The army's supply branch is putting out a tender for a small unarmed tracked robot, driven by radio and run on a battery. It tows a trailer of water, stores or a casualty over the last stretch, where they don't want to send a driver. We'd build about 100 a year. Every figure gets checked at acceptance, and after that the units look after it themselves with hand tools, so a damaged track has to be repairable in the field.

It pulls a one-tonne trailer, with 50 kg resting on the hitch, and up to 1,400 N at the coupling for short hard pulls. The trailers have standard couplings for a 50 mm ball (ISO 1103), and their drawbars adjust between 300 and 550 mm high. I want 6 km/h. One charge should last 36 hours, mostly spent waiting, and still leave 6 km of towing. It has to go through a 1 m gate and ride in a bay 1.4 m long and 1.4 m high. The tail lift allows 230 kg. Keep 80 mm clear under the belly.

The operator drives by camera, so put that on a mast at least 0.8 m up, with the aerials. A branch pulling 200 N at the camera mustn't bend it. It lives outdoors in mud and rain, so IP65. If the radio link drops, it has to cut its drive and put its brakes on within a second. A dead one must be easy to free and drag away, but nobody should be able to drive off with the brakes still released.

The designer's answer:

**What a tonne asks of a small tractor**

On firm soil I take rolling resistance as 8% of weight, so the trailer asks about 800 N. A 6% slope adds 590 N, which is where 1,400 N comes from. The robot's own drag adds perhaps 150 N. The harder question is whether the robot stays on the ground. It weighs a fifth of what it pulls, and pull at a high ball lifts its nose.

The tracks touch the ground from the first road wheel to the idler, 512 mm. I estimate 2.0 kN of weight, centred 350 mm ahead of the idler. With 500 N on a ball 501 mm high and 204 mm behind the idler, the nose would lift at (700 − 102)/0.501 = 1,190 N. That suits a tonne on the level and misses the hard pull. A ball that moves between heights would also leave the controllers guessing, because nothing senses where it is. Every drawbar comes down to 321 mm, so the ball is fixed there, 617 mm behind the hull's datum, and the nose holds to (700 − 176)/0.321, about 1,600 N. It stands on a saddle, bolted to forks on a square post that is welded between the hitch's cheeks. The recovery strap has a place of its own: its two shackles go in the hitch's lower shelves, 160 mm up, and it runs under the post.

**Drives across or along**

The gate allows 1,000 mm. Two 166 mm tracks, a 500 mm hull and a 27 mm gap on each side come to 886 mm. Inside, each side has 244 mm from the middle to the wall. A motor with its brake is 213 mm long before any reducer, so an inline drive across the hull doesn't fit. I lay the motors lengthwise on right-angle reducers.

They go at the front. The two drives weigh 22 kg. Moved half a metre aft, they would take 218 × 0.5/0.321, about 340 N, off the pull at which the nose lifts. The battery sits behind them and the electrics at the rear.

The belt's middle line runs at 94.5 mm radius on the sprocket. A level tow needs 950 N at the tracks, or 45 N m a side. The hard pull, with the robot's own climb, needs about 1,670 N, or 79 N m. A 4.8 N m motor through 15:1 gives 65 N m continuously after losses and 130 N m briefly; the reducer is good for 150. At 200 rpm the robot does 7.1 km/h. Spring-applied brakes of 8 N m give 120 N m at each sprocket, 2,540 N together, which is more than the tracks can grip.

Each 30 mm shaft runs in two self-aligning bearings, one on a middle bulkhead and one in the wall. The sprocket hangs 114 mm outside the outer one. With 2,500 N of drive pull and track tension, bending there is 285 N m, or 107 MPa. Quenched and tempered 42CrMo4 stands about 180 MPa in rotating bending under a bearing's seat. The reducer hangs on the shaft, and a torque arm with a rubber bush stops it turning. Bolting the reducer to the hull as well would make a third support, which weld distortion would force out of line. Two lip seals and a V-ring keep mud from the outer bearing.

**A track that a unit can mend**

A one-piece moulded rubber track is quiet, but a tear means a new track. I bolt steel cleats across two strips of 8 mm conveyor belting, 33 a side, and close each strip with hinged lacing. A crew can change one cleat, or pull the pins and open the track. The nine-tooth sprocket drives the cleats through the 18 mm gap between the strips. Guides inside the belt carry horns that run 2 mm from each side of the tyres.

Cleats and guides are the pieces made in the greatest numbers, 6,600 and 13,200 a year, so they justify progressive dies. They are C45, hardened after forming. The 600 wheels a year are welded from rim, web and hub, and the tyre is vulcanised on in a mould.

Two 25 mm axles pass right through the hull. One wheel taking 2,500 N, 98 mm outside its boss, bends the axle with 245 N m, or 160 MPa, and the end screws' 40 kN adds 82 MPa of tension. A web under each cross tube ties the bosses to the floor, so that the 2.5 mm walls don't flex. The idler axle slides in two rails under the raised rear floor. A captive bolt pulls it back over 40 mm, with 15 mm more for stretched belts, and a screw strut supports its outer end.

**A hull that stays dry**

At 100 a year the tub is laser cut, folded and welded from 2.5 mm S355, with bolted outer plates of 2 to 4 mm. Screws into the dry space end in blind nuts, have seals under their heads, or pass through the isolator's flange gasket. The blind nuts under the covers also stop the 3 mm foam gaskets at 2 mm. Long outer plates get chamfered edges and small outer ones are tumbled, so that paint holds on them.

The mast is a 50 x 2.5 mm tube on a stiffened deck cover. With 200 N at the camera, 513 mm above the deck, its foot sees 103 N m, or 24 MPa in the tube. Cleats strike at 200 × 9/60 = 30 Hz at full speed, so two stringers stiffen the cover fore and aft to hold the mast's first mode above that.

**Supply, stopping and cables**

The pack is lithium iron phosphate, 51.2 V and 50 Ah, or 2,560 Wh. Waiting for 36 hours at 15 W takes 540 Wh. Towing at full speed takes 950 N × 1.98 m/s, or 1.9 kW at the tracks. With losses I estimate 2.4 kW from the pack, so the rest lasts 0.84 h, or 6.0 km.

Power runs through a 150 A fuse, an isolator and a contactor to two controllers, in 16 mm² cable. The contactor, brakes and enable lines hang behind two stop buttons in series and a watchdog relay, so an open circuit cuts the drive and closes the brakes. The button on the rear wall is small and has to be set before coupling up, so a 40 mm mushroom head sits on the back of the camera's housing, 900 mm up and in reach from both sides. The circuit's 2.4 A takes two of the mast plug's eight pins each way. A locking knob at the rear opens both brakes by Bowden cables, laid in bends of 50 mm radius. Each brake lever opens a switch in the relay's feed, so the robot can't be armed until both levers are back. Motor leads run in clips along the walls, and the mast's lead has a loop so that the cover lifts off with the mast.

**Order of work**

The tub is welded and painted first. The two through axles, inner bearings, reducers, shafts and seal carriers follow, then motors and sprockets, then idler axles, wheels and guards. The side, lower nose and rear plates go on before the tracks, which are bolted up on a jig. The hitch, cradle, brakes, electrics and battery come next, and the sloped nose plate, mast and covers close it. In service, the deck hatches and a window behind the sloped nose plate reach the drives.

**Check against the brief**

- One-tonne trailer with 50 kg on the hitch: met by calculation on level, firm ground. It asks about 800 N, and the nose lifts at about 1,600 N. Heat isn't shown: towing loses about 0.5 kW, most of it inside the closed hull, and the motors' temperature after 50 minutes of that has to be worked out before release.
- 1,400 N pull: not shown. The nose stays down to about 1,600 N on the level; a 6% slope takes some of that off, to be worked out from the weighed robot's centre. The pull exceeds the continuous torque by a fifth, and needs 1,670 N of a grip that I put at 1,760 N, so it is for short pulls on good ground, and the grip is to be tested. If it comes out under 1,670 N, the tracks need deeper cleats or more weight on them.
- Coupling: met, with a 50 mm ball at 321 mm, within the range of every drawbar.
- 6 km/h: met at 7.1 km/h forward. In reverse with a heavy trailer I limit it to 3 km/h.
- 36 hours and 6 km: missed with an aged or cold pack. At full speed the sum just reaches 6.0 km, with nothing in hand, and that takes all 2,560 Wh. To be tested. The pack must grow, by what its maker's figures for age and cold show; each 10 Ah adds about 4.4 kg, and the tail lift leaves 28 kg. Its bay between the brakes and the electrics is all but full, so the added cells need room elsewhere, such as between the motors, where the mast's lead now hangs.
- Gate and bay: met. Width is 886 mm of the gate's 1,000, and height 1,221 mm at the whiskers. Length is 1,250 mm; the bay takes 1,400 mm both ways.
- 230 kg: met on estimate. I budgeted 180 kg, and the pieces add up to about 202 kg because wheels, drives and hitch came out heavier. To be weighed.
- Belly: met, 94 mm under the screw heads, where 80 are asked. Camera: met, at 908 mm, over the 800.
- 200 N at the camera: met for the tube, with 24 MPa in a steel that yields at 235. The cover and the mast's first mode are to be tested.
- IP65 and braking within a second of losing the link: to be tested.
- Dead recovery and the interlock: the release knob frees both brakes, and the lever switches bar arming. The knob has to pull both levers at once, so its hand force is to be tested, and so is the pull that drags the robot while its tracks turn the reducers.
- Field repair: met in layout, to be tried with a crew.
- 100 a year: suits these processes; not costed.

An emergency stop isn't ramped. From 3 km/h, with a tonne on a ball at 501 mm, I estimate that it would lift the tail by about 15 degrees. The fixed low ball prevents that: at the limit of grip, 1,760 × 0.321 = 565 N m tips the robot forward, and 2,000 × 0.162 + 500 × 0.863 = 755 N m holds its tail down. In reverse the trailer pulls instead, and the same 565 N m lifts the nose against 700 − 176 = 524 N m, so reversing with a heavy trailer is held to 3 km/h. That shortens the lift but doesn't prevent it, so this hazard stays open: before release, weight must move forward, or the brakes must close more gently in reverse. Stops with a tonne are to be tested, at full speed forward and at 3 km/h in reverse. A moving robot is stopped from the remote control; the two buttons are for people beside it.

The model that follows doesn't have the larger pack yet: its pack holds 50 Ah. That holds up its release, because a larger one changes the layout inside the hull.

design.py (build123d, millimetres) builds the pieces and their assembly, and ends with product, the parts list, where each made piece names the folder of its shop programs. Its other words: bodies: what moves as one, the first standing still; joins: how the copies of a body hold; joints: a tree, each at 0 in the pose drawn; flexible: thin and springy; stops: copies that meet at the end of a range; couples: gears, screws, belts and cables; followers: pushed along until they touch; rolls: how it runs on the floor; cables: drawn only; order: each copy with the way it comes from, and how far; show: about six seconds of the product at work; along: threaded on before the wire is fixed; carries: the load of its use; yearly: how many are made in a year; spec: the ratings, loads, sizes and flows of such a product; drives: what moves each axis; tools: tool points with their payload; tolerances: datums, sizes and fits that matter, by piece. Part 1 of 4:

FILE: design.py
"""Tracked towing robot: a radio-controlled battery tractor with a camera mast and a tow ball.

The nose points to -y, the robot's left side is +x, and the cleats stand on z = 0.
"""
import math

from build123d import *


# ---------------------------------------------------------------- sizes: hull
HULL_W = 500  # over the covers
NOSE_Y, REAR_Y = -556, 400  # over the nose and rear plates
BELLY_Z, DECK_Z = 100, 395
SHEET, WALL, PLATE, HEAVY, THICK = 2, 3, 4, 6, 10  # stock thicknesses
TUB, TUB_R = 2.5, 4  # sheet and bend radius of the welded tub
EDGE_BREAK = 0.3  # chamfer on both faces of the plates that are too long to tumble; their edges are drawn square
GASKET, GASKET_FREE = 2, 3  # closed-cell EPDM foam, on its stops and as cut
COVER_BOSS = ((13, GASKET + TUB), (18, 15))  # blind M8 nuts, as (diameter, length) steps from their mouths
WALL_BOSS = ((12, 2.3), (16, 16.7))
GLACIS_BOSS = ((12, 3.8), (20, GASKET), (14, 12))
BOSS_FLOOR, BOSS_PLAY = 3.6, 0.3  # under the drill's shoulder; in the sheet's hole
NOSE_LOW, NOSE_HIGH = 146, 268  # corners of the tub's upright nose
GLACIS_ANGLE, BELLY_ANGLE = 32, 25
NOSE_PLATE_Z, NOSE_PLATE_H = 202, 102
SIDE_PLATE_LOW, SIDE_PLATE_STEP = 258, (-410, 290)  # the plate keeps clear of the running gear
REAR_NOTCH = (240, 55)  # under the raised floor
FLOOR_SEAM_Y = -400
STEP_Y, STEP_Z = 180, 163  # the floor rises over the tensioners
DECK_SEAM_Y, SEAM_GAP = 100, 1
HATCH_W, HATCH_R = 400, 15
HATCHES = ((-318, 48), (128, 358))  # from y to y
SERVICE_WINDOW = (52, 193)  # up the glacis
EDGE_SCREW_X = 222
GLACIS_SCREWS = ((75, 32), (EDGE_SCREW_X, 32), (95, 213), (EDGE_SCREW_X, 213))  # +-x, and up the slope
NOSE_SCREWS = ((0, 235), (102, 177), (EDGE_SCREW_X, 207))  # +-x, z
REAR_SCREWS = ((EDGE_SCREW_X, 176), (EDGE_SCREW_X, 358))  # +-x, z
SIDE_SCREWS = ((-385, 345), (-145, 365), (100, 365), (346, 365), (375, 322))  # y, z
DECK_SCREW_X = 217
FRONT_COVER_SCREWS = ((85, -337), (80, 68), *((DECK_SCREW_X, y) for y in (-320, -135, 50)))  # +-x, y
REAR_COVER_SCREWS = ((142, 375), *((DECK_SCREW_X, y) for y in (146, 300)))
PLATE_WASHER = (8.4, 30, 1.5)  # bore, outside, thickness
LARGE_WASHER = (13, 37, 3)  # ISO 7093 M12
PLAIN_WASHER = (13, 24, 2.5)  # ISO 7089 M12
TORQUE_WASHER = (10.5, 20, 2)  # ISO 7089 M10
CLEAR = {3: 3.4, 4: 4.5, 5: 5.5, 6: 6.6, 8: 9, 10: 11, 12: 13.5, 16: 16.5, 20: 21}  # clearance holes

WALL_X = HULL_W / 2 - WALL  # outside of the tub
INNER_X = WALL_X - TUB
TUB_FRONT, TUB_REAR = NOSE_Y + PLATE, REAR_Y - WALL
TUB_BACK = TUB_REAR - TUB  # inside of the rear wall
RIM_Z = DECK_Z - WALL - GASKET
GLACIS_L = (RIM_Z - NOSE_HIGH) / math.sin(math.radians(GLACIS_ANGLE))
BROW_Y = TUB_FRONT + GLACIS_L * math.cos(math.radians(GLACIS_ANGLE))
FRAME_FRONT = BROW_Y + TUB * math.sin(math.radians(GLACIS_ANGLE))
CHIN_Y = TUB_FRONT + (NOSE_LOW - BELLY_Z) / math.tan(math.radians(BELLY_ANGLE))
NOSE_LINE = ((BROW_Y, RIM_Z), (TUB_FRONT, NOSE_HIGH), (TUB_FRONT, NOSE_LOW), (CHIN_Y, BELLY_Z))
GLACIS = Pos(0, TUB_FRONT, NOSE_HIGH) * Rot(GLACIS_ANGLE, 0, 0)  # on the tub's slope, y uphill

# ---------------------------------------------------------------- sizes: tracks
TRACK_X, TRACK_W = 360, 166
BELT_T, BELT_GAP = 8, 18  # the sprocket runs in the gap between two belts
CLEATS, FIRST_CLEAT = 33, 42  # cleats in a track; the first one's way from the sprocket's top
CLEAT_W, CLEAT_H, CLEAT_R = 32, 19, 4.5
SERRATION_PITCH, SERRATION_DEPTH, SERRATION_R = 26, 9, 1.5
SERRATION_CREST = SERRATION_R * (math.hypot(1, 2 * SERRATION_DEPTH / SERRATION_PITCH) - 1)  # what rounding takes off a tip
CLEAT_BOLTS = (41, 68)  # +-x from the track's middle
TRACK_HOLE = 6.5
GUIDE_T, GUIDE_R, GUIDE_W, GUIDE_TIP_W, GUIDE_END = 2, 3, 24, 14, 80
HORN_X, HORN_KNEE, HORN_H, HORN_FLARE = 26, 18, 45, 22
SAG_R = 8000  # of the top run
LACING_AFTER, LACING_GAP, LACING_L, LACING_T = 10, 6, 30, 1  # the joint follows this cleat
BELT_W = (TRACK_W - BELT_GAP) / 2

# ---------------------------------------------------------------- sizes: wheels and tensioners
TYRE_D, TYRE_W, TYRE_EDGE = 230, 48, 3
RIM_D = 180
WHEEL_Y, IDLER_Y = (-246, -6), 266  # the front tyre keeps 9 from the sprocket's teeth, and 10 from the next tyre
AXLE_Z = CLEAT_H + BELT_T + TYRE_D / 2
AXLE_D, AXLE_SEAT = 25, 24.98  # the bores; the axles before phosphating, so that the wheels slide on by hand
BEARING_D, BEARING_W, BEARING_RING = 52, 15, 33.6  # 6205-2RS
BEARING_SEAT = 51.98  # N7: the outer ring turns under the load
BEARING_FLOAT = 0.5  # under the second outer ring: the axle screw's force goes through the spacer, and not the balls
HUB_D, HUB_L, HUB_BORE, HUB_COLLAR = 60, 52, 44, (64, 4)
WEB_HOLES, WEB_HOLE_D, WEB_HOLE_PCD = 5, 36, 124
SPACER_D, SPACER_BORE, SPACER_L = 32, 25.5, HUB_L - 2 * BEARING_W
BOSS_D, BOSS_L, BOSS_SPIGOT, BOSS_BORE = 45, 15, (36, 8), 25.2
AXLE_ORING, ORING_SEAT = (AXLE_D, 2.5), (29, 3.2)
BOSS_WASHER = (25, 44, 4)  # ISO 7089 M24: closes the O-ring's seat, and bears the sleeve's whole face
END_THREAD, END_THREAD_L, END_DRILL_L = 12, 26, 32  # in the ends of axles and shafts
END_GAP, AXLE_GAP = 0.5, 1  # room over the rear plate and the tensioners' blocks; the axles stop this short of the stack that they clamp
CAP_FLOOR = 8  # of the cap over each axle's end
CROSS_TUBE = (30, 2)
AXLE_WEB_CLIP = 4  # the corners of the web under a cross tube clear the floor's seams, and let water by
GUARD_D, GUARD_WAIST = 168, 64
GUARD_X = TRACK_X + HUB_L / 2 + SPACER_L
STRUT_D, STRUT_WALL, STRUT_L = 22, 4, 150
STRUT_Y, STRUT_ROD_L = 10, 150
STRUT_PAD_W, ROD_LUG_W, ROD_LUG_T, LUG_INSET = 40, 24, 12, 26  # the lug stands this far from the idler axle
TENSION_X, TENSION_Z, TENSION_BOLT_L = 190, 115, 140
TENSION_RANGE, TAKE_UP = (-40, 0), 15  # with new belts; the slots run on for belts that have stretched
TENSION_NOTCH = (44, 30)
BLOCK_W, BLOCK_L, BLOCK_FRONT, BLOCK_LOW, BLOCK_THREAD = 20, 80, 25, 103, 25
RAIL_X = 128
SLIDE_PLAY, SLIDE_END_PLAY, SLOT_END_PLAY = 0.6, 0.8, 0.3  # in the rails' slots, across the inner rail, and at the slots' ends
WALL_ROOM = 2  # the wall keeps this far from the idler axle and its collar, and guides neither
TAIL_D, TAIL_FLATS, TIP_FLATS = 24.8, 22, 18  # the idler axle slides on flats in both rails; the step between them bears on the inner one
SET_SCREW_L = 8
CHAMFER = 0.5
LEAD_IN = 1
AXLE_L = 2 * (GUARD_X - CAP_FLOOR - AXLE_GAP)
CROSS_TUBE_L = 2 * (WALL_X - BOSS_SPIGOT[1])
SLEEVE_L = TRACK_X - HUB_L / 2 - WALL_X - BOSS_L - BOSS_WASHER[2]
BLOCK_H = STEP_Z - END_GAP - BLOCK_LOW
TAIL_X, TIP_L = RAIL_X - SLIDE_END_PLAY / 2, PLATE + SLIDE_END_PLAY
IDLER_COLLAR = (WALL_X + WALL_ROOM - TAIL_X, TRACK_X - HUB_L / 2 - TAIL_X)  # along the idler axle
IDLER_AXLE_L = AXLE_L / 2 - TAIL_X
PAD_X = GUARD_X + PLATE + HEAVY  # outside of the strut pads
STRUT_X = PAD_X + STRUT_D / 2

# ---------------------------------------------------------------- sizes: drives
SPROCKET = (-476, 218)  # y, z
TEETH, TOOTH_TIP_R = 9, 118
GULLET_W, GULLET_MOUTH, GULLET_PLAY, GULLET_R, FLANK_R, TOOTH_R = 36, 76, 1.5, 3, 50, 3
RING_D = 181  # the belts lie on two rings
RING_W = (TYRE_W - THICK) / 2
SPROCKET_HOLES, SPROCKET_HOLE_D, SPROCKET_HOLE_PCD = 6, 46, 116
DRIVE_HUB_D, DRIVE_HUB_L, DRIVE_HUB_SEAT = 52, 50, 46
SHAFT_D, SHAFT_SEAT, SHAFT_X = 30, 29.98, 5  # the bores; the shaft before phosphating, so that it slides in by hand
TAPER, TAPER_GAP, TAPER_KEY_D = 1 / 10, 2, 28  # the sprocket's seat; the end screw's room to draw it up; its keyway is cut as for this diameter
END_CAP_D = 44  # the cap bridges the hub's bore under the end screw's 40 kN
KEY = (8, 7, 40)  # DIN 6885 A
KEY_DEPTH, KEY_RISE = 4, 3.3  # keyways in shaft and hub, DIN 6885
UNIT_SQUARE, UNIT_BOLTS, UNIT_FLANGE, UNIT_HOLE = 108, 83, 14, 48  # UCF206 and its hole in the bulkhead
UNIT_MIDDLE = 18  # from its foot to its balls
CARTRIDGE_D, CARTRIDGE_W, CARTRIDGE_SEAT = 85, 28, 84.98  # UCC206 and its bore
SEAL_D, SEAL_W, SEALS = 47, 7, 2  # DIN 3760; in tandem, with the rooms between and ahead of them packed with grease
V_RING = (29.6, 38, 6, 0.3)  # as fitted: bore, outside, width, and how far its lip is bent by the carrier's face
CARRIER_D, CARRIER_T, CARRIER_PCD, CARRIER_SPIGOT = 138, 10, 122, (95, 15)
CARRIER_NOSE, CARRIER_CAP, DIRT_LIP = (97, 18), (60, 34), (31, 3)  # diameter, and height over the wall; bore and thickness
CARRIER_ORING, CARRIER_GROOVE = (98, 3), (4, 2.3)  # bore and cord; width and depth
BULKHEAD_TOP, BULKHEAD_NOTCH = 274, (20, 30)  # it clears a nose boss
RATIO, REDUCER_X = 15, 138
TORQUE_EYE, TORQUE_BOLT_L, LUG_FOOT, LUG_CROWN = (-450, 132), 65, 50, 16  # y, z of the torque arm's bolt
LUG_SLOT = (10.5, 4)  # width and travel; it points at the shaft, and takes up what welding leaves
BUSH_SHELL, BUSH_SLEEVE = (29, 32, 30), (10.2, 20, 36)  # bore, outside and length of the bonded bush's two steel sleeves
BUSH_SEAT, EYE_WEB = 31.94, 8  # a press fit in the torque arm; the metal round its holes
OUTPUT_D, OUTPUT_COLLAR, GRUB_INSET, GRUB_ANGLE = 45, 25, 7, 45  # the hollow output stands out inboard, with a grub screw each side of its keyway
REDUCER_SQUARE, REDUCER_W, REDUCER_REACH = 110, 96, 90
MOTOR_SQUARE, MOTOR_FLANGE, MOTOR_PCD, MOTOR_PILOT = 110, 8, 130, 95
MOTOR_D, MOTOR_L, MOTOR_SHAFT, MOTOR_TAIL = 104, 170, (19, 35), (14, 20)
MOTOR_KEY, BRAKE_KEY = (6, 6, 25), (5, 5, 16)  # DIN 6885 A
MOTOR_BOX = (64, 26, 50)  # the motor's plug housing
BRAKE_D, BRAKE_L, BRAKE_PCD, BRAKE_DISC, BRAKE_HUB, BRAKE_THREAD = 103, 42.8, 90, 7, (30, 20), 16
BRAKE_HOLE, BRAKE_SLEEVE = 5.3, 9
LEVER_PIVOT, LEVER_L, LEVER_D = 18, 95, 7  # the brake's hand release
SWITCH_R, SWITCH_NECK, SWITCH_BODY, PLUNGER_D, PLUNGER_TRAVEL = 80, (-11, 10), (16, 36), 5, 12  # from the brake's axis; the rest from the anchor's back
FAN_S, FAN_T, FAN_PITCH, FAN_HOLE, FAN_FLANGE, FAN_BORE, FAN_HUB, FAN_STRUT, FAN_BLADES = 120, 25, 105, 4.3, 4, 115.6, 42, (4.4, 3.4), 7
FAN_Y, FAN_Z, FAN_BRACKET, FAN_STUDS = -300, 296, (136, 52), ((-40, 42), (40, 42))  # the bracket's width and height
SHAFT_L = TRACK_X + DRIVE_HUB_L / 2 - TAPER_GAP - SHAFT_X
TAPER_START = SHAFT_L - DRIVE_HUB_L
CARTRIDGE_END = CARTRIDGE_W - CARRIER_SPIGOT[1]  # the balls run in the wall's plane
SEAL_END = CARRIER_CAP[1] - DIRT_LIP[1]
SEAL_TRACK = (WALL_X - SHAFT_X - THICK, WALL_X - SHAFT_X + CARRIER_CAP[1] + V_RING[2])  # hardened and bare, from under the outer bearing to the V-ring's back
TORQUE_ARM_X = REDUCER_X - REDUCER_W / 2 - THICK
BUSH_X = TORQUE_ARM_X + THICK / 2
LUG_X = (BUSH_X - BUSH_SLEEVE[2] / 2 - PLATE, BUSH_X + BUSH_SLEEVE[2] / 2)  # a lug each side of the bush

# ---------------------------------------------------------------- sizes: mast and head
MAST_Y, MAST_D, MAST_WALL, MAST_L = -165, 50, 2.5, 440
FOOT_D, FOOT_PCD, MAST_BOLTS, MAST_HOLE = 106, 84, 6, 32
TOP_FLANGE, TOP_PCD = (100, 84), 68
GUSSET_H, GUSSET_LAND, FOOT_GUSSET_W, TOP_GUSSET_W = 50, 5, 27, 19
MAST_PAD_T, MAST_PAD_HOLE, DECK_RIB, DECK_RIB_OFFSET = 8, 46, (380, 22), 62  # under the cover
STRINGER_Y, STRINGER_H, NOTCH_PLAY = (-312, 42), 30, 1  # keep the mast's first mode above the beat of the cleats
MAST_DRAIN, MAST_DRAIN_ANGLE = 3, 105  # a slit through the foot
FRAME_RIB_Y, REAR_RIB_Y = 114, (136, 350)  # keep the gasket squeezed between the screws
HEAD_W, HEAD_L, HEAD_H, HEAD_RECESS, HEAD_FLOOR = 136, 96, 100, 6, 8
HEAD_SCREWS, HEAD_OPENING, HEAD_EAR = (102, 64), (116, 76), 8
HEAD_GASKET, HEAD_GASKET_FREE = 1, 1.5  # foam, on its stops and as cut
HEAD_STOP = (5.3, 10, HEAD_GASKET)  # ISO 7089 M5
CAMERA_AT, CAMERA_PLATE, CAMERA_SCREWS, LENS_D = (-16, 9), (57, 42), (42, 28), 22  # from the cover's middle
PORT_Z, PORT_COVER, PORT_SCREWS, PORT_D = 36, (48, 50), 32, 16  # above the head's underside
CROSSBAR, ARM_W, ARM_H, ARM_ROOT_H, ARM_TAPER, ARM_DROP = 502, 40, 24, 36, (32, 59), 2
ANTENNA_X, ANTENNA_PAD = 212, (50, 40)
GLAND_Z, GLAND_HOLE = 76, 12.2
HEAD_VENT_AT, RADIO_WASHER = (57, 32), (4.3, 9, 0.8)
RADIO, RADIO_X, RADIO_SCREWS = (14, 50, 36), 55, 36
PUCK_D, PUCK_H = 46, 14
WHISKERS = (((-9, 0, 95), (-41, 0, 136), (-101, 0, 191), (-160, 0, 250)),
            ((-4, 7, 95), (4, 7, 144), (20, 7, 209), (30, 7, 272)),
            ((5, 2, 95), (54, 2, 143), (113, 2, 168), (172, 2, 176), (212, 2, 170)),
            ((7, -7, 95), (29, -14, 137), (28, -30, 181), (11, -50, 209), (-11, -67, 228)))
STALK = ((0, 0, 18), (-6, 0, 52), (-18, 0, 93), (-29, 0, 151))
HEAD_Z = DECK_Z + 2 * HEAVY + MAST_L
HEAD_INNER = (HEAD_W - 2 * WALL, HEAD_H - WALL - HEAD_FLOOR)
HEAD_COVER = tuple(size - 1 for size in HEAD_INNER)
ARM_L = (CROSSBAR - HEAD_W) / 2
ARM_Z = HEAD_Z + HEAD_H - ARM_DROP

# ---------------------------------------------------------------- sizes: hitch and rear fittings
BALL_D, BALL_Y, BALL_RISE, BALL_SHANK = 50, 617, 43, (20, 35)  # ISO 1103
DOUBLER_W, DOUBLER_Z, DOUBLER_NOTCH = 276, (132, 378), (259, 16)
HITCH_BOLTS = ((112, 185), (112, 345))  # +-x, z
HITCH_BAR, HITCH_BAR_L, HITCH_THREAD = 25, 62, (16.5, 19.2)  # square bar; tapped and drilled depth
SHELF_Z, SHELF_X, SHELF_Y, SHELF_NOSE = (157, 367), 132, 470, 14
SHACKLE_AT, SHACKLE_HOLE = (18, 42), 13  # from a shelf's inner corner; the recovery strap's shackles go in the lower pair
CHEEK_NOSE = ((512, 193), (512, 235))  # y, z
POST_W, POST_WALL, POST_Y, POST_Z = 50, 4, (417, 651), 203  # it lies fore and aft, welded between the cheeks
FORK_Y, FORK_Z, FORK_T = (567, 653), (178, 260), 12
SADDLE_T, SADDLE_R, SADDLE_L, SADDLE_Z, SADDLE_H = 6, 10, 90, 278, 52  # the ball is 321 high: from 501, a hard pull would lift the nose
SADDLE_SCREWS = ((580, 240), (640, 240))  # y, z
FORK_PLAY = 0.3  # milled off each fork plate, so that the saddle goes over them
SWITCH_PLATE, SWITCH_PLATE_AT = (76, 105), (78, 257)
ISOLATOR_AT, ISOLATOR_NECK, ISOLATOR_SCREWS = (85, 272), 22, (32, 36)
STOP_AT, STOP_D = (-179, 274), 22
MUSHROOM_D, MUSHROOM_DEPTH = 40, 28  # the mast's stop button: its head, and its depth from the cover's face
CHARGE_AT, CHARGE_D = (-158, 358), 20
RELEASE_AT, RELEASE_D, RELEASE_L = (-160, 146), 28, 22  # the knob that opens both brakes
RELEASE_STROKE, RELEASE_TAIL, RELEASE_GLANDS = 13, 50, ((-146, 121), (-168, 121))  # its cables enter the floor's step at these x, z
VENT_Z = 132
DOUBLER_Y = REAR_Y + HEAVY
SADDLE_Y = sum(FORK_Y) / 2
SADDLE_X = POST_W / 2 + FORK_T + SADDLE_T

# ---------------------------------------------------------------- sizes: battery and electrics
BATTERY, BATTERY_Y, BATTERY_PLAY = (330, 192, 186), -60, 1
BATTERY_SOCKET_Z, DATA_SOCKET = 140, (-60, 8)  # on its back, well under the deck's ribs; x and height
CRADLE_W, CRADLE_Z, CRADLE_FOOT, CRADLE_SCREW_X, BATTERY_STOP = 394, 162, 30, (0, 135), (200, 15)
CRADLE_WINDOWS = ((15, 145), (-70, 70))  # +-x and y
BONDED_SEAL, BONDED_WEB, BONDED_LIP, BELLY_HOLE = (8.7, 14, 1), 10.6, 0.15, 8.4  # under the belly's screw heads
STRAP_W, STRAP_FOOT, STRAP_SCREW_X, STRAP_Y, STRAP_PAD = 25, 30, 184, (-45, 35), (326, 3, 4)  # the pad's length, fitted and free thickness
CONTROLLER, CONTROLLER_AT, CONTROLLER_STUDS = (110, 170, 50), (235, 260), (90, 152)
CLIP_Y, CLIP_Z = (-110, 70), 236  # the motor cables' P-clips
CONTROLLER_BASE, CONTROLLER_TERMINALS = 5, {"plus": 45, "minus": 12, "signal": -42}
TRAY, TRAY_Y, MOUNTS, MOUNT_D, MOUNT_H = (350, 195), 248, ((160, 200), (160, 332)), 20, 25
BOARD, BOARD_T, BOARD_AT, BOARD_HOLES, STANDOFF_H = (110, 80), 1.6, (-95, 196), (102, 72), 10
BOARD_PLUGS = {"supply": (-41, 31), "stop": (-31, 31), "right lever": (-21, 31), "left lever": (-12, 31),
               "contactor": (-3, 31), "precharge": (11, 31), "right brake": (25, 31), "left brake": (39, 31),
               "radio supply": (-38, -33), "mast": (-21, -33), "battery": (-3, -33), "right controller": (15, -33), "left controller": (33, -33),
               "right fan": (48, 1), "left fan": (48, -9)}
TRAY_UNITS = {"Fuse holder": ((48, 210), 96), "Contactor": ((-10, 298), 72), "Negative post": ((-10, 190), 44),
              "Precharge resistor": ((48, 305), 46), "Precharge relay": ((158, 272), 46), "Blade fuse box": ((120, 290), 52),
              "Charge fuse": ((84, 277), 46), "Charge diode": ((-157, 268), 46),
              "Converter 12 V": ((110, 200), 72), "Converter 24 V": ((-100, 292), 72)}  # middle, and screws' distance along y
UNIT_FOOT = 6  # of each unit on the tray
CRADLE_Y = BATTERY[1] / 2 + BATTERY_PLAY + WALL + 2 * SHEET  # half of its length
BATTERY_TOP = CRADLE_Z + BATTERY[2]
TRAY_Z = STEP_Z + TUB + MOUNT_H + HEAVY  # its upper face

# ---------------------------------------------------------------- standard fasteners
P_CLIP_D = 18  # diameter of the cable, pipe or hose that it holds
P_CLIP_W = 15  # width of the steel band
P_CLIP_T = 1  # thickness of the band
P_CLIP_LINER = 1.8  # thickness of the rubber under the band
P_CLIP_BEND = 1.5  # inner radius of the upper leg's bend
P_CLIP_HOLE = 6.4  # screw hole
P_CLIP_HX = 17.0  # from the bundle's axis to the screw
P_CLIP_END = 24.5  # from the bundle's axis to the legs' end
P_CLIP_RUN = 7.85  # straight rubber on the lower leg
P_CLIP_ARC = 296  # how far the rubber goes round the loop
P_CLIP_WIDE = 17.4  # width over the rubber
HEXAGON = {5: (8, 3.5, 4.7), 6: (10, 4, 5.2), 8: (13, 5.3, 6.8), 10: (16, 6.4, 8.4), 12: (18, 7.5, 10.8), 16: (24, 10, 14.8), 20: (30, 12.5, 18)}  # flats, head, nut
CAP_HEAD = {3: (5.5, 2.5), 4: (7, 3), 5: (8.5, 4), 8: (13, 6)}  # head, key
BUTTON_HEAD = {3: (5.7, 2), 4: (7.6, 2.5), 5: (9.5, 3), 6: (10.5, 4), 8: (14, 5)}
NYLON_COLLAR = {5: 1.5, 6: 1.8, 10: 3, 12: 3.6, 20: 6}  # ISO 7040
WELD_NUT = (14, 6.5)  # DIN 929 M8
PITCH = {3: 0.5, 4: 0.7, 5: 0.8, 6: 1, 8: 1.25, 10: 1.5, 12: 1.75, 16: 2, 20: 2.5}
TAP_DRILL = {3: 2.5, 4: 3.3, 5: 4.2, 6: 5, 8: 6.8, 10: 8.5, 12: 10.2}

UP = (Align.CENTER, Align.CENTER, Align.MIN)
DOWN = (Align.CENTER, Align.CENTER, Align.MAX)
SIDES = (1, -1)  # left, right


# ---------------------------------------------------------------- helpers
def pairs(spots):
    """Each spot and its mirror image across x = 0."""
    return [(s * x, y) for x, y in spots for s in (SIDES if x else (1,))]


def grid(w, h):
    return pairs([(w / 2, -h / 2), (w / 2, h / 2)])


def ring_of(count, pcd, start=90):
    return [(pcd / 2 * math.cos(a), pcd / 2 * math.sin(a)) for a in (math.radians(start + 360 * k / count) for k in range(count))]


def holes(d, spots):
    """Round holes in the sketch that is open."""
    with Locations(*spots):
        Circle(d / 2, mode=Mode.SUBTRACT)


def panel(x0, x1, y0, y1, r=3, mode=Mode.ADD):
    """A rectangle with round corners in the sketch that is open."""
    with Locations(((x0 + x1) / 2, (y0 + y1) / 2)):
        RectangleRounded(x1 - x0, y1 - y0, r, mode=mode)


def near(sketch, *spots):
    """The sketch's corners at these spots."""
    return [min(sketch.vertices(), key=lambda v: math.dist((v.X, v.Y), spot)) for spot in spots]


def folded(line, t, plane=Plane.YZ, radius=None):
    """The section of a folded sheet: one face follows the line, and the metal lies to its left."""
    points = [Vector(p) for p in line]
    lefts = [(b - a).normalized().rotate(Axis.Z, 90) for a, b in zip(points, points[1:])]
    corners = list(zip([lefts[0], *lefts], [*lefts, lefts[-1]]))
    others = [p + (a + b) * (t / (1 + a.dot(b))) for p, (a, b) in zip(points, corners)]
    with BuildSketch(plane) as section:
        with BuildLine():
            Polyline(*points, *reversed(others), close=True)
        make_face()
        for p, q, (a, b) in list(zip(points, others, corners))[1:-1]:
            outer, inner = (p, q) if a.cross(b).Z > 0 else (q, p)
            fillet(near(section, (inner.X, inner.Y)), radius or t)
            fillet(near(section, (outer.X, outer.Y)), (radius or t) + t)
    return section.sketch


def turned(*corners):
    """The half section of a round piece, from (diameter, z) corners."""
    with BuildSketch(Plane.XZ) as section:
        with BuildLine():
            Polyline(*[(d / 2, z) for d, z in corners], close=True)
        make_face()
    return section.sketch


def hexagon(flats, z=0):
    with BuildSketch(Plane.XY.offset(z)) as section:
        RegularPolygon(flats / 2, 6, major_radius=False)
    return section.sketch


def hexagon_crown(flats, low, high):
    """What cuts the 30 degree chamfers on a hexagon."""
    edge = min(flats * 0.06, (high - low) / 4)
    return turned((0, low), (flats * 0.99, low), (flats * 1.2, low + edge), (flats * 1.2, high - edge), (flats * 0.99, high), (0, high))


def blind_thread(place, d=END_THREAD, depths=(END_THREAD_L, END_DRILL_L)):
    """A blind tapped hole in the part that is open; it points down the place's z."""
    with Locations(place):
        for size, depth in zip((d, TAP_DRILL[d]), depths):
            Cylinder(size / 2, depth, align=DOWN, mode=Mode.SUBTRACT)


def track_runs():
    """The belts' middle line in (y, z): its start on top of the sprocket, its heading there, and (length, curvature) of each run."""
    small, large = (RING_D + BELT_T) / 2, (TYRE_D + BELT_T) / 2
    sprocket, wheel, idler = Vector(SPROCKET), Vector(WHEEL_Y[0], AXLE_Z), Vector(IDLER_Y, AXLE_Z)

    def bearing(v):
        return math.atan2(v.Y, v.X)

    ramp = bearing(wheel - sprocket) - math.asin((large - small) / (wheel - sprocket).length)
    a, b, c = SAG_R + small, SAG_R + large, (idler - sprocket).length
    rise = bearing(idler - sprocket) + math.acos((a * a + c * c - b * b) / (2 * a * c))
    fall = bearing(sprocket + Vector(math.cos(rise), math.sin(rise)) * a - idler)
    runs = [(small * (ramp + 1.5 * math.pi - rise), 1 / small),
            (math.sqrt((wheel - sprocket).length ** 2 - (large - small) ** 2), 0),
            (large * -ramp, 1 / large),
            ((idler - wheel).length, 0),
            (large * (fall + math.pi / 2), 1 / large),
            (SAG_R * (fall - rise), -1 / SAG_R)]
    return sprocket + Vector(math.cos(rise), math.sin(rise)) * small, math.degrees(rise) + 90, runs


TRACK_START, TRACK_HEADING, TRACK_RUNS = track_runs()
TRACK_L = sum(length for length, _ in TRACK_RUNS)
CLEAT_PITCH = TRACK_L / CLEATS
CLEAT_WAYS = [FIRST_CLEAT + n * CLEAT_PITCH for n in range(CLEATS)]
LACING_WAY = CLEAT_WAYS[LACING_AFTER - 1] + CLEAT_PITCH / 2
TOOTH_ANGLE = TRACK_HEADING - 90 + math.degrees(FIRST_CLEAT * TRACK_RUNS[0][1]) - 3 * 180 / TEETH  # the keys point up and aft


def on_track(way, out=0):
    """The place at that way along the belt, out from its middle line; z points out of the loop."""
    spot, heading = TRACK_START, TRACK_HEADING
    for length, curve in TRACK_RUNS:
        step = min(way, length)
        chord = 2 * math.sin(step * curve / 2) / curve if curve else step
        spot += Vector(chord, 0).rotate(Axis.Z, heading + math.degrees(step * curve) / 2)
        heading, way = heading + math.degrees(step * curve), way - step
    return Pos(0, spot.X, spot.Y) * Rot(heading - 180, 0, 0) * Pos(0, 0, out)


# ---------------------------------------------------------------- hull: the welded tub
CRADLE_SCREWS = pairs([(x, BATTERY_Y + s * (CRADLE_Y + CRADLE_FOOT / 2)) for s in SIDES for x in CRADLE_SCREW_X])
DECK_SCREWS = pairs(FRONT_COVER_SCREWS) + pairs(REAR_COVER_SCREWS)
STUD_SPOTS = [(CONTROLLER_AT[0] + y, CONTROLLER_AT[1] + z) for z, y in grid(*CONTROLLER_STUDS)] + [(FAN_Y + y, FAN_Z + z) for y, z in FAN_STUDS]
WALL_BOSS_HOLE = WALL_BOSS[0][0] + BOSS_PLAY
CLIP_STUDS = [(y, CLIP_Z + P_CLIP_HX) for y in CLIP_Y]
ISOLATOR_SPOTS = [(ISOLATOR_AT[0] + x, ISOLATOR_AT[1] + z) for x, z in grid(*ISOLATOR_SCREWS)]  # the two lower ones, then the upper
CARRIER_SPOTS = ring_of(4, CARRIER_PCD, 45)
CARRIER_NUTS = [(SPROCKET[0] + y, SPROCKET[1] + z) for y, z in CARRIER_SPOTS]


def idler_slot(width, ends=TAIL_D + SLOT_END_PLAY):
    low, high = TENSION_RANGE[0], TAKE_UP
    with BuildSketch() as slot:
        SlotCenterToCenter(high - low, ends)
        Rectangle(2 * (high - low), width, mode=Mode.INTERSECT)
    add(Pos(IDLER_Y + (low + high) / 2, AXLE_Z) * slot.sketch, mode=Mode.SUBTRACT)


def isolator_holes(lower=CLEAR[5]):
    """For the isolator's neck and screws; the heads of the lower two lie under the switch plate."""
    holes(ISOLATOR_NECK + 1, [ISOLATOR_AT])
    holes(CLEAR[5], ISOLATOR_SPOTS[2:])
    if lower:
        holes(lower, ISOLATOR_SPOTS[:2])


def rear_holes(room):
    """What passes through both the rear wall and the rear plate, with that room round the button and the socket."""
    holes(CLEAR[12], pairs(HITCH_BOLTS))
    holes(STOP_D + room, [STOP_AT])
    holes(CHARGE_D + room, [CHARGE_AT])
    holes(CLEAR[16], [RELEASE_AT])
    isolator_holes()


def service_window():
    panel(-HATCH_W / 2, HATCH_W / 2, *SERVICE_WINDOW, HATCH_R, Mode.SUBTRACT)


def make_tub_side():
    with BuildPart() as side:
        with BuildSketch() as outline:
            Polygon(*NOSE_LINE, (TUB_REAR, BELLY_Z), (TUB_REAR, RIM_Z), align=None)
            fillet(near(outline, *NOSE_LINE[1:]), TUB_R + TUB)
            holes(CARRIER_SPIGOT[0] + BOSS_PLAY, [SPROCKET])
            idler_slot(TAIL_FLATS + 2 * WALL_ROOM, TAIL_D + 2 * WALL_ROOM)
            holes(BOSS_SPIGOT[0] + 0.3, [(y, AXLE_Z) for y in WHEEL_Y])
            holes(WALL_BOSS_HOLE, [*SIDE_SCREWS, *CARRIER_NUTS])
            holes(5, STUD_SPOTS)
            holes(6, CLIP_STUDS)
        extrude(amount=TUB)
    return side.part


def make_nose_shell():
    with BuildPart() as shell:
        extrude(folded([*NOSE_LINE, (FLOOR_SEAM_Y, BELLY_Z)], TUB, radius=TUB_R), INNER_X, both=True)
        with BuildSketch(Plane(GLACIS)):
            panel(-HATCH_W / 2, HATCH_W / 2, *SERVICE_WINDOW, HATCH_R)  # reaches the drives
            with Locations(*pairs(GLACIS_SCREWS)):
                Circle((GLACIS_BOSS[2][0] + BOSS_PLAY) / 2)
        extrude(amount=-TUB, mode=Mode.SUBTRACT)
        with BuildSketch(Plane.XZ.offset(-TUB_FRONT)):
            with Locations(*pairs(NOSE_SCREWS)):
                Circle(WALL_BOSS_HOLE / 2)
        extrude(amount=-TUB, mode=Mode.SUBTRACT)
    return shell.part


def make_floor():
    with BuildPart() as floor:
        extrude(folded([(FLOOR_SEAM_Y, BELLY_Z), (STEP_Y, BELLY_Z), (STEP_Y, STEP_Z), (TUB_BACK, STEP_Z)], TUB, radius=TUB_R), INNER_X, both=True)
        with Locations(*pairs(MOUNTS)):  # for flush studs, which keep the floor watertight
            Hole(3)
        with Locations(*CRADLE_SCREWS):
            Hole(BELLY_HOLE / 2)
        with Locations(*[Pos(x, STEP_Y, z) * Rot(90, 0, 0) for x, z in ((0, VENT_Z), *RELEASE_GLANDS)]):
            Hole(6.25, 2 * TUB)
    return floor.part


def make_rear_wall():
    with BuildPart() as wall:
        with BuildSketch():
            with Locations((0, (BELLY_Z + RIM_Z) / 2)):
                Rectangle(2 * INNER_X, RIM_Z - BELLY_Z)
            with Locations((0, BELLY_Z)):
                RectangleRounded(REAR_NOTCH[0], 2 * REAR_NOTCH[1], 10, mode=Mode.SUBTRACT)
            holes(WALL_BOSS_HOLE, pairs(REAR_SCREWS))
            rear_holes(0.4)
            holes(CLEAR[12], pairs([(TENSION_X, TENSION_Z)]))
        extrude(amount=TUB)
    return wall.part


def deck_outline():
    with BuildSketch() as outline:
        with Locations((0, (FRAME_FRONT + TUB_BACK) / 2)):
            Rectangle(2 * INNER_X, TUB_BACK - FRAME_FRONT)
        for hatch in HATCHES:
            panel(-HATCH_W / 2, HATCH_W / 2, *hatch, HATCH_R, Mode.SUBTRACT)
        holes(COVER_BOSS[0][0] + BOSS_PLAY, DECK_SCREWS)
    return outline.sketch


def make_deck_frame():
    with BuildPart() as frame:
        extrude(deck_outline(), TUB)
    return frame.part


def boss_outside(steps):
    """Corners of a blind nut, from its mouth at z = 0 downward."""
    corners, z = [], 0
    for d, length in steps:
        corners += [(d, z), (d, z - length)]
        z -= length
    return [(steps[0][0] - 2 * CHAMFER, 0), (steps[0][0], -CHAMFER), *corners[1:]]


def boss_thread(steps):
    """Its tapped and its drilled depth."""
    drilled = sum(length for _, length in steps) - BOSS_FLOOR
    return drilled - 2, drilled


def make_boss(steps):
    corners = boss_outside(steps)
    with BuildPart() as boss:
        revolve(turned((0, 0), *corners, (0, corners[-1][1])))
        blind_thread(Location(), 8, boss_thread(steps))
    return boss.part


def make_cover_boss():  # its spigot stops the cover on the gasket
    return make_boss(COVER_BOSS)


def make_wall_boss():
    return make_boss(WALL_BOSS)


def make_glacis_boss():  # its collar stops the plate on the gasket; it reaches into the plate, to keep clear of the bearings
    return make_boss(GLACIS_BOSS)


def make_hitch_bar():  # a blind nut that takes a hitch bolt's pull to the deck frame or the floor
    with BuildPart() as bar:
        with Locations((0, RIM_Z - TUB - HITCH_BOLTS[1][1])):
            Box(HITCH_BAR, HITCH_BAR_L, HITCH_BAR, align=(Align.CENTER, Align.MAX, Align.MAX))
        blind_thread(Location(), 12, HITCH_THREAD)
    return bar.part


KNEE = (TUB_FRONT + TUB, NOSE_LOW + TUB * math.tan(math.radians(45 - BELLY_ANGLE / 2)))  # corners inside the nose
CHIN = (CHIN_Y + TUB * math.tan(math.radians(BELLY_ANGLE / 2)), BELLY_Z + TUB)


def make_drive_bulkhead():  # on the middle line, between the inner bearings of both drive shafts
    front, back = KNEE[0], FLOOR_SEAM_Y - 10
    with BuildPart() as bulkhead:
        with BuildSketch() as outline:
            Polygon((front, BULKHEAD_TOP - 20), KNEE, CHIN, (back, CHIN[1]), (back, BULKHEAD_TOP), (front + 30, BULKHEAD_TOP), align=None)
            fillet(near(outline, KNEE, CHIN, (back, BULKHEAD_TOP)), 8)
            with Locations((front, NOSE_SCREWS[0][1])):
                RectangleRounded(2 * BULKHEAD_NOTCH[0], BULKHEAD_NOTCH[1], 5, mode=Mode.SUBTRACT)
            holes(UNIT_HOLE, [SPROCKET])
            with Locations(SPROCKET):
                holes(CLEAR[10], grid(UNIT_BOLTS, UNIT_BOLTS))
        extrude(amount=PLATE)
    return bulkhead.part


def make_torque_lug():  # two stand astride the chin's fold as a fork; they are welded while bolted to a setting sleeve
    (y, z), d, (width, travel) = TORQUE_EYE, LUG_CROWN, LUG_SLOT
    toe, heel = (CHIN[0] - LUG_FOOT, CHIN[1] + LUG_FOOT * math.tan(math.radians(BELLY_ANGLE))), (CHIN[0] + LUG_FOOT, CHIN[1])
    crown = ((y + d, z + d), (y - d, z + d))
    with BuildPart() as lug:
        with BuildSketch() as outline:
            Polygon(toe, CHIN, heel, (heel[0], heel[1] + PLATE), *crown, (toe[0], toe[1] + PLATE), align=None)
            fillet(near(outline, CHIN, *crown), 8)
            with Locations(TORQUE_EYE):
                SlotCenterToCenter(travel, width, rotation=math.degrees(math.atan2(SPROCKET[1] - z, SPROCKET[0] - y)), mode=Mode.SUBTRACT)
        extrude(amount=PLATE)
    return lug.part


def make_rail(flats, t):  # both rails of an idler axle take their height from the floor's step
    with BuildPart() as rail:
        with BuildSketch() as outline:
            Polygon((STEP_Y, BELLY_Z + TUB_R + TUB), (TUB_BACK, BELLY_Z + TUB_R + TUB), (TUB_BACK, STEP_Z), (STEP_Y, STEP_Z), align=None)
            chamfer(near(outline, (STEP_Y, STEP_Z)), TUB_R)
            idler_slot(flats + SLIDE_PLAY)
        extrude(amount=t)
    return rail.part


def make_slide_rail():  # carries the axle's inner end, and alone holds it endwise
    return make_rail(TIP_FLATS, PLATE)


def make_wall_rail():  # carries the axle where it passes the wall
    return make_rail(TAIL_FLATS, HEAVY)


def make_tension_pad():  # stiffens the rear wall under the tension bolt
    with BuildPart() as pad:
        with BuildSketch():
            panel(-45, 45, BELLY_Z - TENSION_Z + 2, STEP_Z - TENSION_Z - 3)
            holes(CLEAR[12], [(0, 0)])
            holes(CLEAR[16], [(RELEASE_AT[0] + TENSION_X, RELEASE_AT[1] - TENSION_Z)])
        extrude(amount=HEAVY)
    return pad.part


BOSS_OUTSIDE = ((BOSS_SPIGOT[0] - 2 * CHAMFER, -BOSS_SPIGOT[1]), (BOSS_SPIGOT[0], CHAMFER - BOSS_SPIGOT[1]), (BOSS_SPIGOT[0], 0),
                (BOSS_D, 0), (BOSS_D, BOSS_L - CHAMFER), (BOSS_D - 2 * CHAMFER, BOSS_L))
BOSS_INSIDE = ((ORING_SEAT[0] + 2 * CHAMFER, BOSS_L), (ORING_SEAT[0], BOSS_L - CHAMFER), (ORING_SEAT[0], BOSS_L - ORING_SEAT[1]),
               (BOSS_BORE, BOSS_L - ORING_SEAT[1]), (BOSS_BORE, CHAMFER - BOSS_SPIGOT[1]), (BOSS_BORE + 2 * CHAMFER, -BOSS_SPIGOT[1]))


def make_axle_boss():
    with BuildPart() as boss:
        revolve(turned(*BOSS_OUTSIDE, *BOSS_INSIDE))
    return boss.part


def make_cross_tube():  # between two axle bosses: it carries the axle screws' clamping force
    return make_tube(*CROSS_TUBE, CROSS_TUBE_L)


def make_axle_web():  # ties a cross tube and its bosses to the floor, so that the wheels don't bend the walls
    rise = AXLE_Z - BELLY_Z - TUB
    with BuildPart() as web:
        with BuildSketch() as outline:
            for length, d in ((2 * INNER_X, BOSS_SPIGOT[0]), (CROSS_TUBE_L, CROSS_TUBE[0])):
                Rectangle(length, rise - d / 2, align=(Align.CENTER, Align.MIN))
            chamfer(outline.vertices().group_by(Axis.Y)[0], AXLE_WEB_CLIP)
        extrude(amount=TUB)
    return web.part


# ---------------------------------------------------------------- hull: plates and covers
def make_glacis_plate():
    with BuildPart() as plate:
        with BuildSketch():
            panel(-HULL_W / 2, HULL_W / 2, -1, GLACIS_L, 2)
            holes(CLEAR[12], pairs(GLACIS_SCREWS))
        extrude(amount=PLATE)
    return plate.part


def make_glacis_gasket():
    with BuildPart() as gasket:
        with BuildSketch():
            panel(-INNER_X, INNER_X, 2 * WALL, GLACIS_L - WALL)
            service_window()
            holes(GLACIS_BOSS[1][0] + BOSS_PLAY, pairs(GLACIS_SCREWS))
        extrude(amount=GASKET_FREE)
    return gasket.part


def make_nose_plate():
    with BuildPart() as plate:
        with BuildSketch():
            with Locations((0, NOSE_PLATE_Z)):
                RectangleRounded(HULL_W, NOSE_PLATE_H, 2)
            holes(CLEAR[8], pairs(NOSE_SCREWS))
        extrude(amount=PLATE)
    return plate.part


def make_side_plate():
    step_z = SIDE_PLATE_STEP[1]
    tip = (TUB_FRONT + (step_z - NOSE_HIGH) / math.tan(math.radians(GLACIS_ANGLE)), step_z)
    with BuildPart() as plate:
        with BuildSketch() as outline:
            Polygon(NOSE_LINE[0], tip, SIDE_PLATE_STEP, (TUB_REAR, SIDE_PLATE_LOW), (TUB_REAR, RIM_Z), align=None)
            fillet(near(outline, tip), 2)
            holes(CLEAR[8], SIDE_SCREWS)
        extrude(amount=SHEET)
    return plate.part


def make_rear_plate():
    with BuildPart() as plate:
        with BuildSketch():
            panel(-HULL_W / 2, HULL_W / 2, BELLY_Z, DECK_Z - WALL - END_GAP, 2)
            with Locations(*pairs([(TENSION_X, BELLY_Z)])):
                RectangleRounded(TENSION_NOTCH[0], 2 * TENSION_NOTCH[1], 3, mode=Mode.SUBTRACT)
            holes(CLEAR[8], pairs(REAR_SCREWS))
            rear_holes(7)  # their bezels seal on the tub
        extrude(amount=WALL)
    return plate.part


def make_deck_gasket():
    with BuildPart() as gasket:
        extrude(deck_outline(), GASKET_FREE)
    return gasket.part


def make_front_cover():
    with BuildPart() as cover:
        with BuildSketch():
            panel(-HULL_W / 2, HULL_W / 2, BROW_Y, DECK_SEAM_Y - SEAM_GAP / 2, 2)
            holes(CLEAR[8], pairs(FRONT_COVER_SCREWS))
            with Locations((0, MAST_Y)):
                holes(CLEAR[8], ring_of(MAST_BOLTS, FOOT_PCD))
                holes(CLEAR[16], [(0, 0)])
        extrude(amount=WALL)
    return cover.part


def make_rear_cover():
    with BuildPart() as cover:
        with BuildSketch():
            panel(-HULL_W / 2, HULL_W / 2, DECK_SEAM_Y + SEAM_GAP / 2, REAR_Y, 2)
            holes(CLEAR[8], pairs(REAR_COVER_SCREWS))
        extrude(amount=WALL)
    return cover.part


def make_mast_pad():
    with BuildPart() as pad:
        with BuildSketch():
            RectangleRounded(FOOT_D, 2 * DECK_RIB_OFFSET - WALL, 10)
            holes(MAST_PAD_HOLE, [(0, 0)])
            holes(WALL_BOSS_HOLE, ring_of(MAST_BOLTS, FOOT_PCD))
        extrude(amount=MAST_PAD_T)
    return pad.part


def make_deck_rib():
    length, height = DECK_RIB
    with BuildPart() as rib:
        with BuildSketch() as outline:
            Rectangle(length, height, align=(Align.CENTER, Align.MAX))
            chamfer(outline.vertices().group_by(Axis.Y)[0], height / 2)
        extrude(amount=WALL)
    return rib.part

def make_cover_stringer():  # runs along the mast's pad, and is notched over the ribs
    start, end = STRINGER_Y
    with BuildPart() as stringer:
        with BuildSketch() as outline:
            with Locations((start, 0)):
                Rectangle(end - start, STRINGER_H, align=(Align.MIN, Align.MAX))
            chamfer(outline.vertices().group_by(Axis.Y)[0], STRINGER_H / 2)
            with Locations(*[(MAST_Y + s * DECK_RIB_OFFSET, 0) for s in SIDES]):
                Rectangle(WALL + NOTCH_PLAY, 2 * (DECK_RIB[1] + NOTCH_PLAY), mode=Mode.SUBTRACT)
        extrude(amount=WALL)
    return stringer.part


# ---------------------------------------------------------------- tracks
def make_belt(side):
    """A strip of conveyor belting; the two of a track are mirror images."""
    with BuildPart() as belt:
        with BuildSketch(Plane.YZ.offset(side * (BELT_GAP + BELT_W) / 2)):
            for out, mode in ((BELT_T / 2, Mode.ADD), (-BELT_T / 2, Mode.SUBTRACT)):
                with BuildLine():
                    way = 0
                    for length, curve in TRACK_RUNS:
                        a, b, c = (tuple(on_track(way + length * share, out).position)[1:] for share in (0, 0.5, 1))
                        ThreePointArc(a, b, c) if curve else Line(a, c)
                        way += length
                make_face(mode=mode)
        extrude(amount=BELT_W / 2, both=True)
        with Locations([on_track(way) * Pos(side * x, 0, 0) for way in CLEAT_WAYS for x in CLEAT_BOLTS]):
            Cylinder(TRACK_HOLE / 2, 2 * BELT_T, mode=Mode.SUBTRACT)
        with Locations(on_track(LACING_WAY)):
            Box(TRACK_W, LACING_GAP, 2 * BELT_T, mode=Mode.SUBTRACT)
    return belt.part


def make_left_belt():
    return make_belt(1)


def make_right_belt():
    return make_belt(-1)


def cleat_teeth():
    """Tips and valleys in (x, z), from a valley past one end to a valley past the other."""
    steps = round(TRACK_W / SERRATION_PITCH) + 1
    return [(k * SERRATION_PITCH / 2, CLEAT_H + SERRATION_CREST - SERRATION_DEPTH * (k % 2)) for k in range(-steps, steps + 1)]


def make_cleat():
    half, zigzag = CLEAT_W / 2, cleat_teeth()
    with BuildPart() as cleat:
        extrude(folded([(-half, CLEAT_H + 1), (-half, 0), (half, 0), (half, CLEAT_H + 1)], WALL, radius=CLEAT_R), TRACK_W / 2, both=True)
        with BuildSketch(Plane.XZ) as teeth:
            Polygon(*zigzag, (zigzag[-1][0], 2 * CLEAT_H), (zigzag[0][0], 2 * CLEAT_H), align=None)
            fillet(near(teeth, *zigzag[1:-1]), SERRATION_R)
        extrude(amount=CLEAT_W, both=True, mode=Mode.SUBTRACT)
        with Locations(*pairs([(x, 0) for x in CLEAT_BOLTS])):
            Hole(TRACK_HOLE / 2)
    return cleat.part


def make_track_guide():
    """Backing plate for the belt, with a flared horn that runs beside the tyres."""
    flare = Pos(HORN_X, 0, -HORN_KNEE) * Rot(0, 90 - HORN_FLARE, 0)
    reach = (HORN_H - HORN_KNEE) / math.cos(math.radians(HORN_FLARE))
    tip = (flare * Pos(reach, 0, 0)).position
    with BuildPart() as guide:
        extrude(folded([(GUIDE_END, 0), (HORN_X, 0), (HORN_X, -HORN_KNEE), (tip.X, tip.Z)], GUIDE_T, Plane.XZ, GUIDE_R), GUIDE_W / 2, both=True)
        with BuildSketch(Plane(flare)):
            Polygon((2 * GUIDE_T, GUIDE_W / 2), (reach, GUIDE_TIP_W / 2), (reach, GUIDE_W / 2), align=None)
            mirror(about=Plane.XZ)
        extrude(amount=GUIDE_T, mode=Mode.SUBTRACT)
        with Locations(*[(x, 0, 0) for x in CLEAT_BOLTS]):
            Hole(TRACK_HOLE / 2, GUIDE_T)
    return guide.part


# ---------------------------------------------------------------- wheels, axles and tensioners
def make_tube(d, wall, length):
    with BuildPart() as tube:
        with BuildSketch():
            Circle(d / 2)
            Circle(d / 2 - wall, mode=Mode.SUBTRACT)
        extrude(amount=length)
    return tube.part


def make_tyre():  # vulcanised on its rim
    bore, half = RIM_D, TYRE_W / 2
    with BuildPart() as tyre:
        revolve(turned((bore, -half), (TYRE_D, -half), (TYRE_D, half), (bore, half)))
        fillet(tyre.edges().filter_by(GeomType.CIRCLE).group_by(SortBy.RADIUS)[-1], TYRE_EDGE)
    return tyre.part


def make_wheel_rim():
    return make_tube(RIM_D, WALL, TYRE_W)


def make_wheel_web():
    with BuildPart() as web:
        with BuildSketch():
            Circle(RIM_D / 2 - WALL - 0.15)
            holes(HUB_D + 0.3, [(0, 0)])
            holes(WEB_HOLE_D, ring_of(WEB_HOLES, WEB_HOLE_PCD))
        extrude(amount=PLATE)
    return web.part


HUB_OUTSIDE = ((HUB_D - 2 * CHAMFER, -HUB_L / 2), (HUB_D, CHAMFER - HUB_L / 2), (HUB_D, -PLATE / 2 - HUB_COLLAR[1]), (HUB_COLLAR[0], -PLATE / 2 - HUB_COLLAR[1]),
               (HUB_COLLAR[0], -PLATE / 2), (HUB_D, -PLATE / 2), (HUB_D, HUB_L / 2 - CHAMFER), (HUB_D - 2 * CHAMFER, HUB_L / 2))
HUB_SEATS = [((BEARING_D + 2 * CHAMFER, HUB_L / 2), (BEARING_SEAT, HUB_L / 2 - CHAMFER), (BEARING_SEAT, floor), (HUB_BORE, floor))
             for floor in (SPACER_L / 2 - BEARING_FLOAT, SPACER_L / 2)]  # outboard, inboard


def make_wheel_hub():
    with BuildPart() as hub:
        revolve(turned(*HUB_OUTSIDE, *HUB_SEATS[0], *[(d, -z) for d, z in reversed(HUB_SEATS[1])]))
    return hub.part


def make_spacer(length):
    with BuildPart() as spacer:
        revolve(turned((SPACER_BORE, 0), (SPACER_D, 0), (SPACER_D, length), (SPACER_BORE, length)))
        chamfer(spacer.edges().filter_by(GeomType.CIRCLE), 0.3)
    return spacer.part


def make_bearing_spacer():
    return make_spacer(SPACER_L)


CAP_OUTSIDE = ((SPACER_D - 2 * CHAMFER, 0), (SPACER_D, CHAMFER), (SPACER_D, SPACER_L - CHAMFER), (SPACER_D - 2 * CHAMFER, SPACER_L))
CAP_INSIDE = ((SPACER_BORE + 2 * CHAMFER, 0), (SPACER_BORE, CHAMFER), (SPACER_BORE, SPACER_L - CAP_FLOOR), (CLEAR[12], SPACER_L - CAP_FLOOR))


def make_axle_cap():  # clamps the wheel's inner rings, and backs the guard under the screw's head
    with BuildPart() as cap:
        revolve(turned(*CAP_OUTSIDE, (CLEAR[12], SPACER_L), *reversed(CAP_INSIDE)))
    return cap.part


def make_axle_sleeve():
    return make_spacer(SLEEVE_L)


def make_axle():  # one bar through the hull carries a road wheel at each end
    with BuildPart() as axle:
        Cylinder(AXLE_SEAT / 2, AXLE_L)
        chamfer(axle.edges().filter_by(GeomType.CIRCLE), LEAD_IN)
        blind_thread(Pos(0, 0, AXLE_L / 2))
        blind_thread(Pos(0, 0, -AXLE_L / 2) * Rot(180, 0, 0))
    return axle.part


IDLER_OUTSIDE = ((TAIL_D - 2 * LEAD_IN, 0), (TAIL_D, LEAD_IN), (TAIL_D, IDLER_COLLAR[0]), (SPACER_D, IDLER_COLLAR[0]), (SPACER_D, IDLER_COLLAR[1]),
                 (AXLE_SEAT, IDLER_COLLAR[1]), (AXLE_SEAT, IDLER_AXLE_L - LEAD_IN), (AXLE_SEAT - 2 * LEAD_IN, IDLER_AXLE_L))
IDLER_FLATS = ((TAIL_FLATS, IDLER_COLLAR[0]), (TIP_FLATS, TIP_L))  # across, and how far from the inner end


def make_idler_axle():
    with BuildPart() as axle:
        revolve(turned((0, 0), *IDLER_OUTSIDE, (0, IDLER_AXLE_L)))
        for flats, length in IDLER_FLATS:
            with Locations(*pairs([(flats, 0)])):
                Box(flats, SPACER_D, length, align=UP, mode=Mode.SUBTRACT)
        blind_thread(Pos(0, 0, IDLER_AXLE_L))
        blind_thread(Rot(180, 0, 0))
    return axle.part


def make_tension_block():  # the tension bolt pulls it back, under the axle, and its heel bears on the floor
    with BuildPart() as block:
        with Locations((0, BLOCK_L / 2 - BLOCK_FRONT, BLOCK_LOW - AXLE_Z)):
            Box(BLOCK_W, BLOCK_L, BLOCK_H, align=UP)
        with Locations(Rot(0, 90, 0)):
            Hole(AXLE_D / 2)
        chamfer(block.edges().filter_by(GeomType.CIRCLE), CHAMFER)
        with Locations(Pos(0, -BLOCK_FRONT, TENSION_Z - AXLE_Z) * Rot(90, 0, 0)):
            CounterBoreHole(6, 6.5, BLOCK_L - BLOCK_THREAD)
        with Locations(Pos(0, 0, BLOCK_LOW - AXLE_Z) * Rot(180, 0, 0)):  # the set screw goes in from below, before the bolt
            CounterBoreHole(4, CLEAR[8] / 2, TENSION_Z - BLOCK_LOW, AXLE_Z - BLOCK_LOW)
    return block.part


def make_wheel_guard():
    """Ties the two road wheel axles together, and keeps the track on."""
    span = WHEEL_Y[1] - WHEEL_Y[0]
    with BuildPart() as guard:
        with BuildSketch() as outline:
            with Locations((0, 0), (-span, 0)):
                Circle(GUARD_D / 2)
            Rectangle(span, GUARD_WAIST, align=(Align.MAX, Align.CENTER))
            fillet(outline.vertices().filter_by(lambda v: abs(v.Y) > 1), 6)
            holes(CLEAR[12], [(0, 0), (-span, 0)])
        extrude(amount=PLATE)
    return guard.part


def make_idler_guard():
    with BuildPart() as guard:
        with BuildSketch():
            Circle(GUARD_D / 2)
            holes(CLEAR[12], [(0, 0)])
        extrude(amount=PLATE)
    return guard.part


def make_strut_pad():  # takes the strut's moment to the axle screw
    with BuildPart() as pad:
        with BuildSketch():
            panel(-STRUT_PAD_W / 2, STRUT_PAD_W / 2, -STRUT_PAD_W / 2, LUG_INSET + ROD_LUG_T, 5)
            holes(CLEAR[12], [(0, 0)])
        extrude(amount=HEAVY)
    return pad.part


def make_rod_lug():
    with BuildPart() as lug:
        with BuildSketch():
            Circle(ROD_LUG_W / 2)
            split(bisect_by=Plane.YZ)
            Rectangle(STRUT_X - PAD_X, ROD_LUG_W, align=(Align.MAX, Align.CENTER))
            holes(12, [(0, 0)])
        extrude(amount=ROD_LUG_T)
    return lug.part


def make_strut_tube():  # pushes on the idler axle's outer end
    return make_tube(STRUT_D, STRUT_WALL, STRUT_L)


# ---------------------------------------------------------------- drives
def make_sprocket_plate():
    """A cleat's back lies in each gullet, and the rounded flanks let it roll in and out; a tooth points along +y."""
    root = RING_D / 2 + BELT_T - GULLET_PLAY
    with BuildSketch() as gullet:
        with BuildLine():
            Line((root, -GULLET_W / 2), (root, GULLET_W / 2))
            RadiusArc((root, GULLET_W / 2), (TOOTH_TIP_R, GULLET_MOUTH / 2), -FLANK_R)
            Line((TOOTH_TIP_R, GULLET_MOUTH / 2), (TOOTH_TIP_R, -GULLET_MOUTH / 2))
            RadiusArc((TOOTH_TIP_R, -GULLET_MOUTH / 2), (root, -GULLET_W / 2), -FLANK_R)
        make_face()
        fillet(gullet.vertices().group_by(Axis.X)[0], GULLET_R)
    with BuildPart() as plate:
        with BuildSketch() as outline:
            Circle(TOOTH_TIP_R)
            with PolarLocations(0, TEETH, start_angle=90 + 180 / TEETH):
                add(gullet.sketch, mode=Mode.SUBTRACT)
            fillet(outline.vertices().filter_by(lambda v: math.hypot(v.X, v.Y) > TOOTH_TIP_R - 0.1 and abs(v.Y) > 0.1), TOOTH_R)
            holes(DRIVE_HUB_SEAT + 0.3, [(0, 0)])
            holes(SPROCKET_HOLE_D, ring_of(SPROCKET_HOLES, SPROCKET_HOLE_PCD))
        extrude(amount=THICK)
    return plate.part


def make_sprocket_ring():
    return make_tube(RING_D, PLATE, RING_W)


DRIVE_HUB_OUTSIDE = ((DRIVE_HUB_D - 2 * CHAMFER, 0), (DRIVE_HUB_D, CHAMFER), (DRIVE_HUB_D, (DRIVE_HUB_L - THICK) / 2), (DRIVE_HUB_SEAT, (DRIVE_HUB_L - THICK) / 2),
                     (DRIVE_HUB_SEAT, DRIVE_HUB_L - LEAD_IN), (DRIVE_HUB_SEAT - 2 * LEAD_IN, DRIVE_HUB_L))
DRIVE_HUB_MOUTH = SHAFT_SEAT - TAPER * TAPER_GAP
DRIVE_HUB_INSIDE = ((DRIVE_HUB_MOUTH + 2 * CHAMFER, 0), (DRIVE_HUB_MOUTH - TAPER * CHAMFER, CHAMFER), (DRIVE_HUB_MOUTH - TAPER * DRIVE_HUB_L, DRIVE_HUB_L))
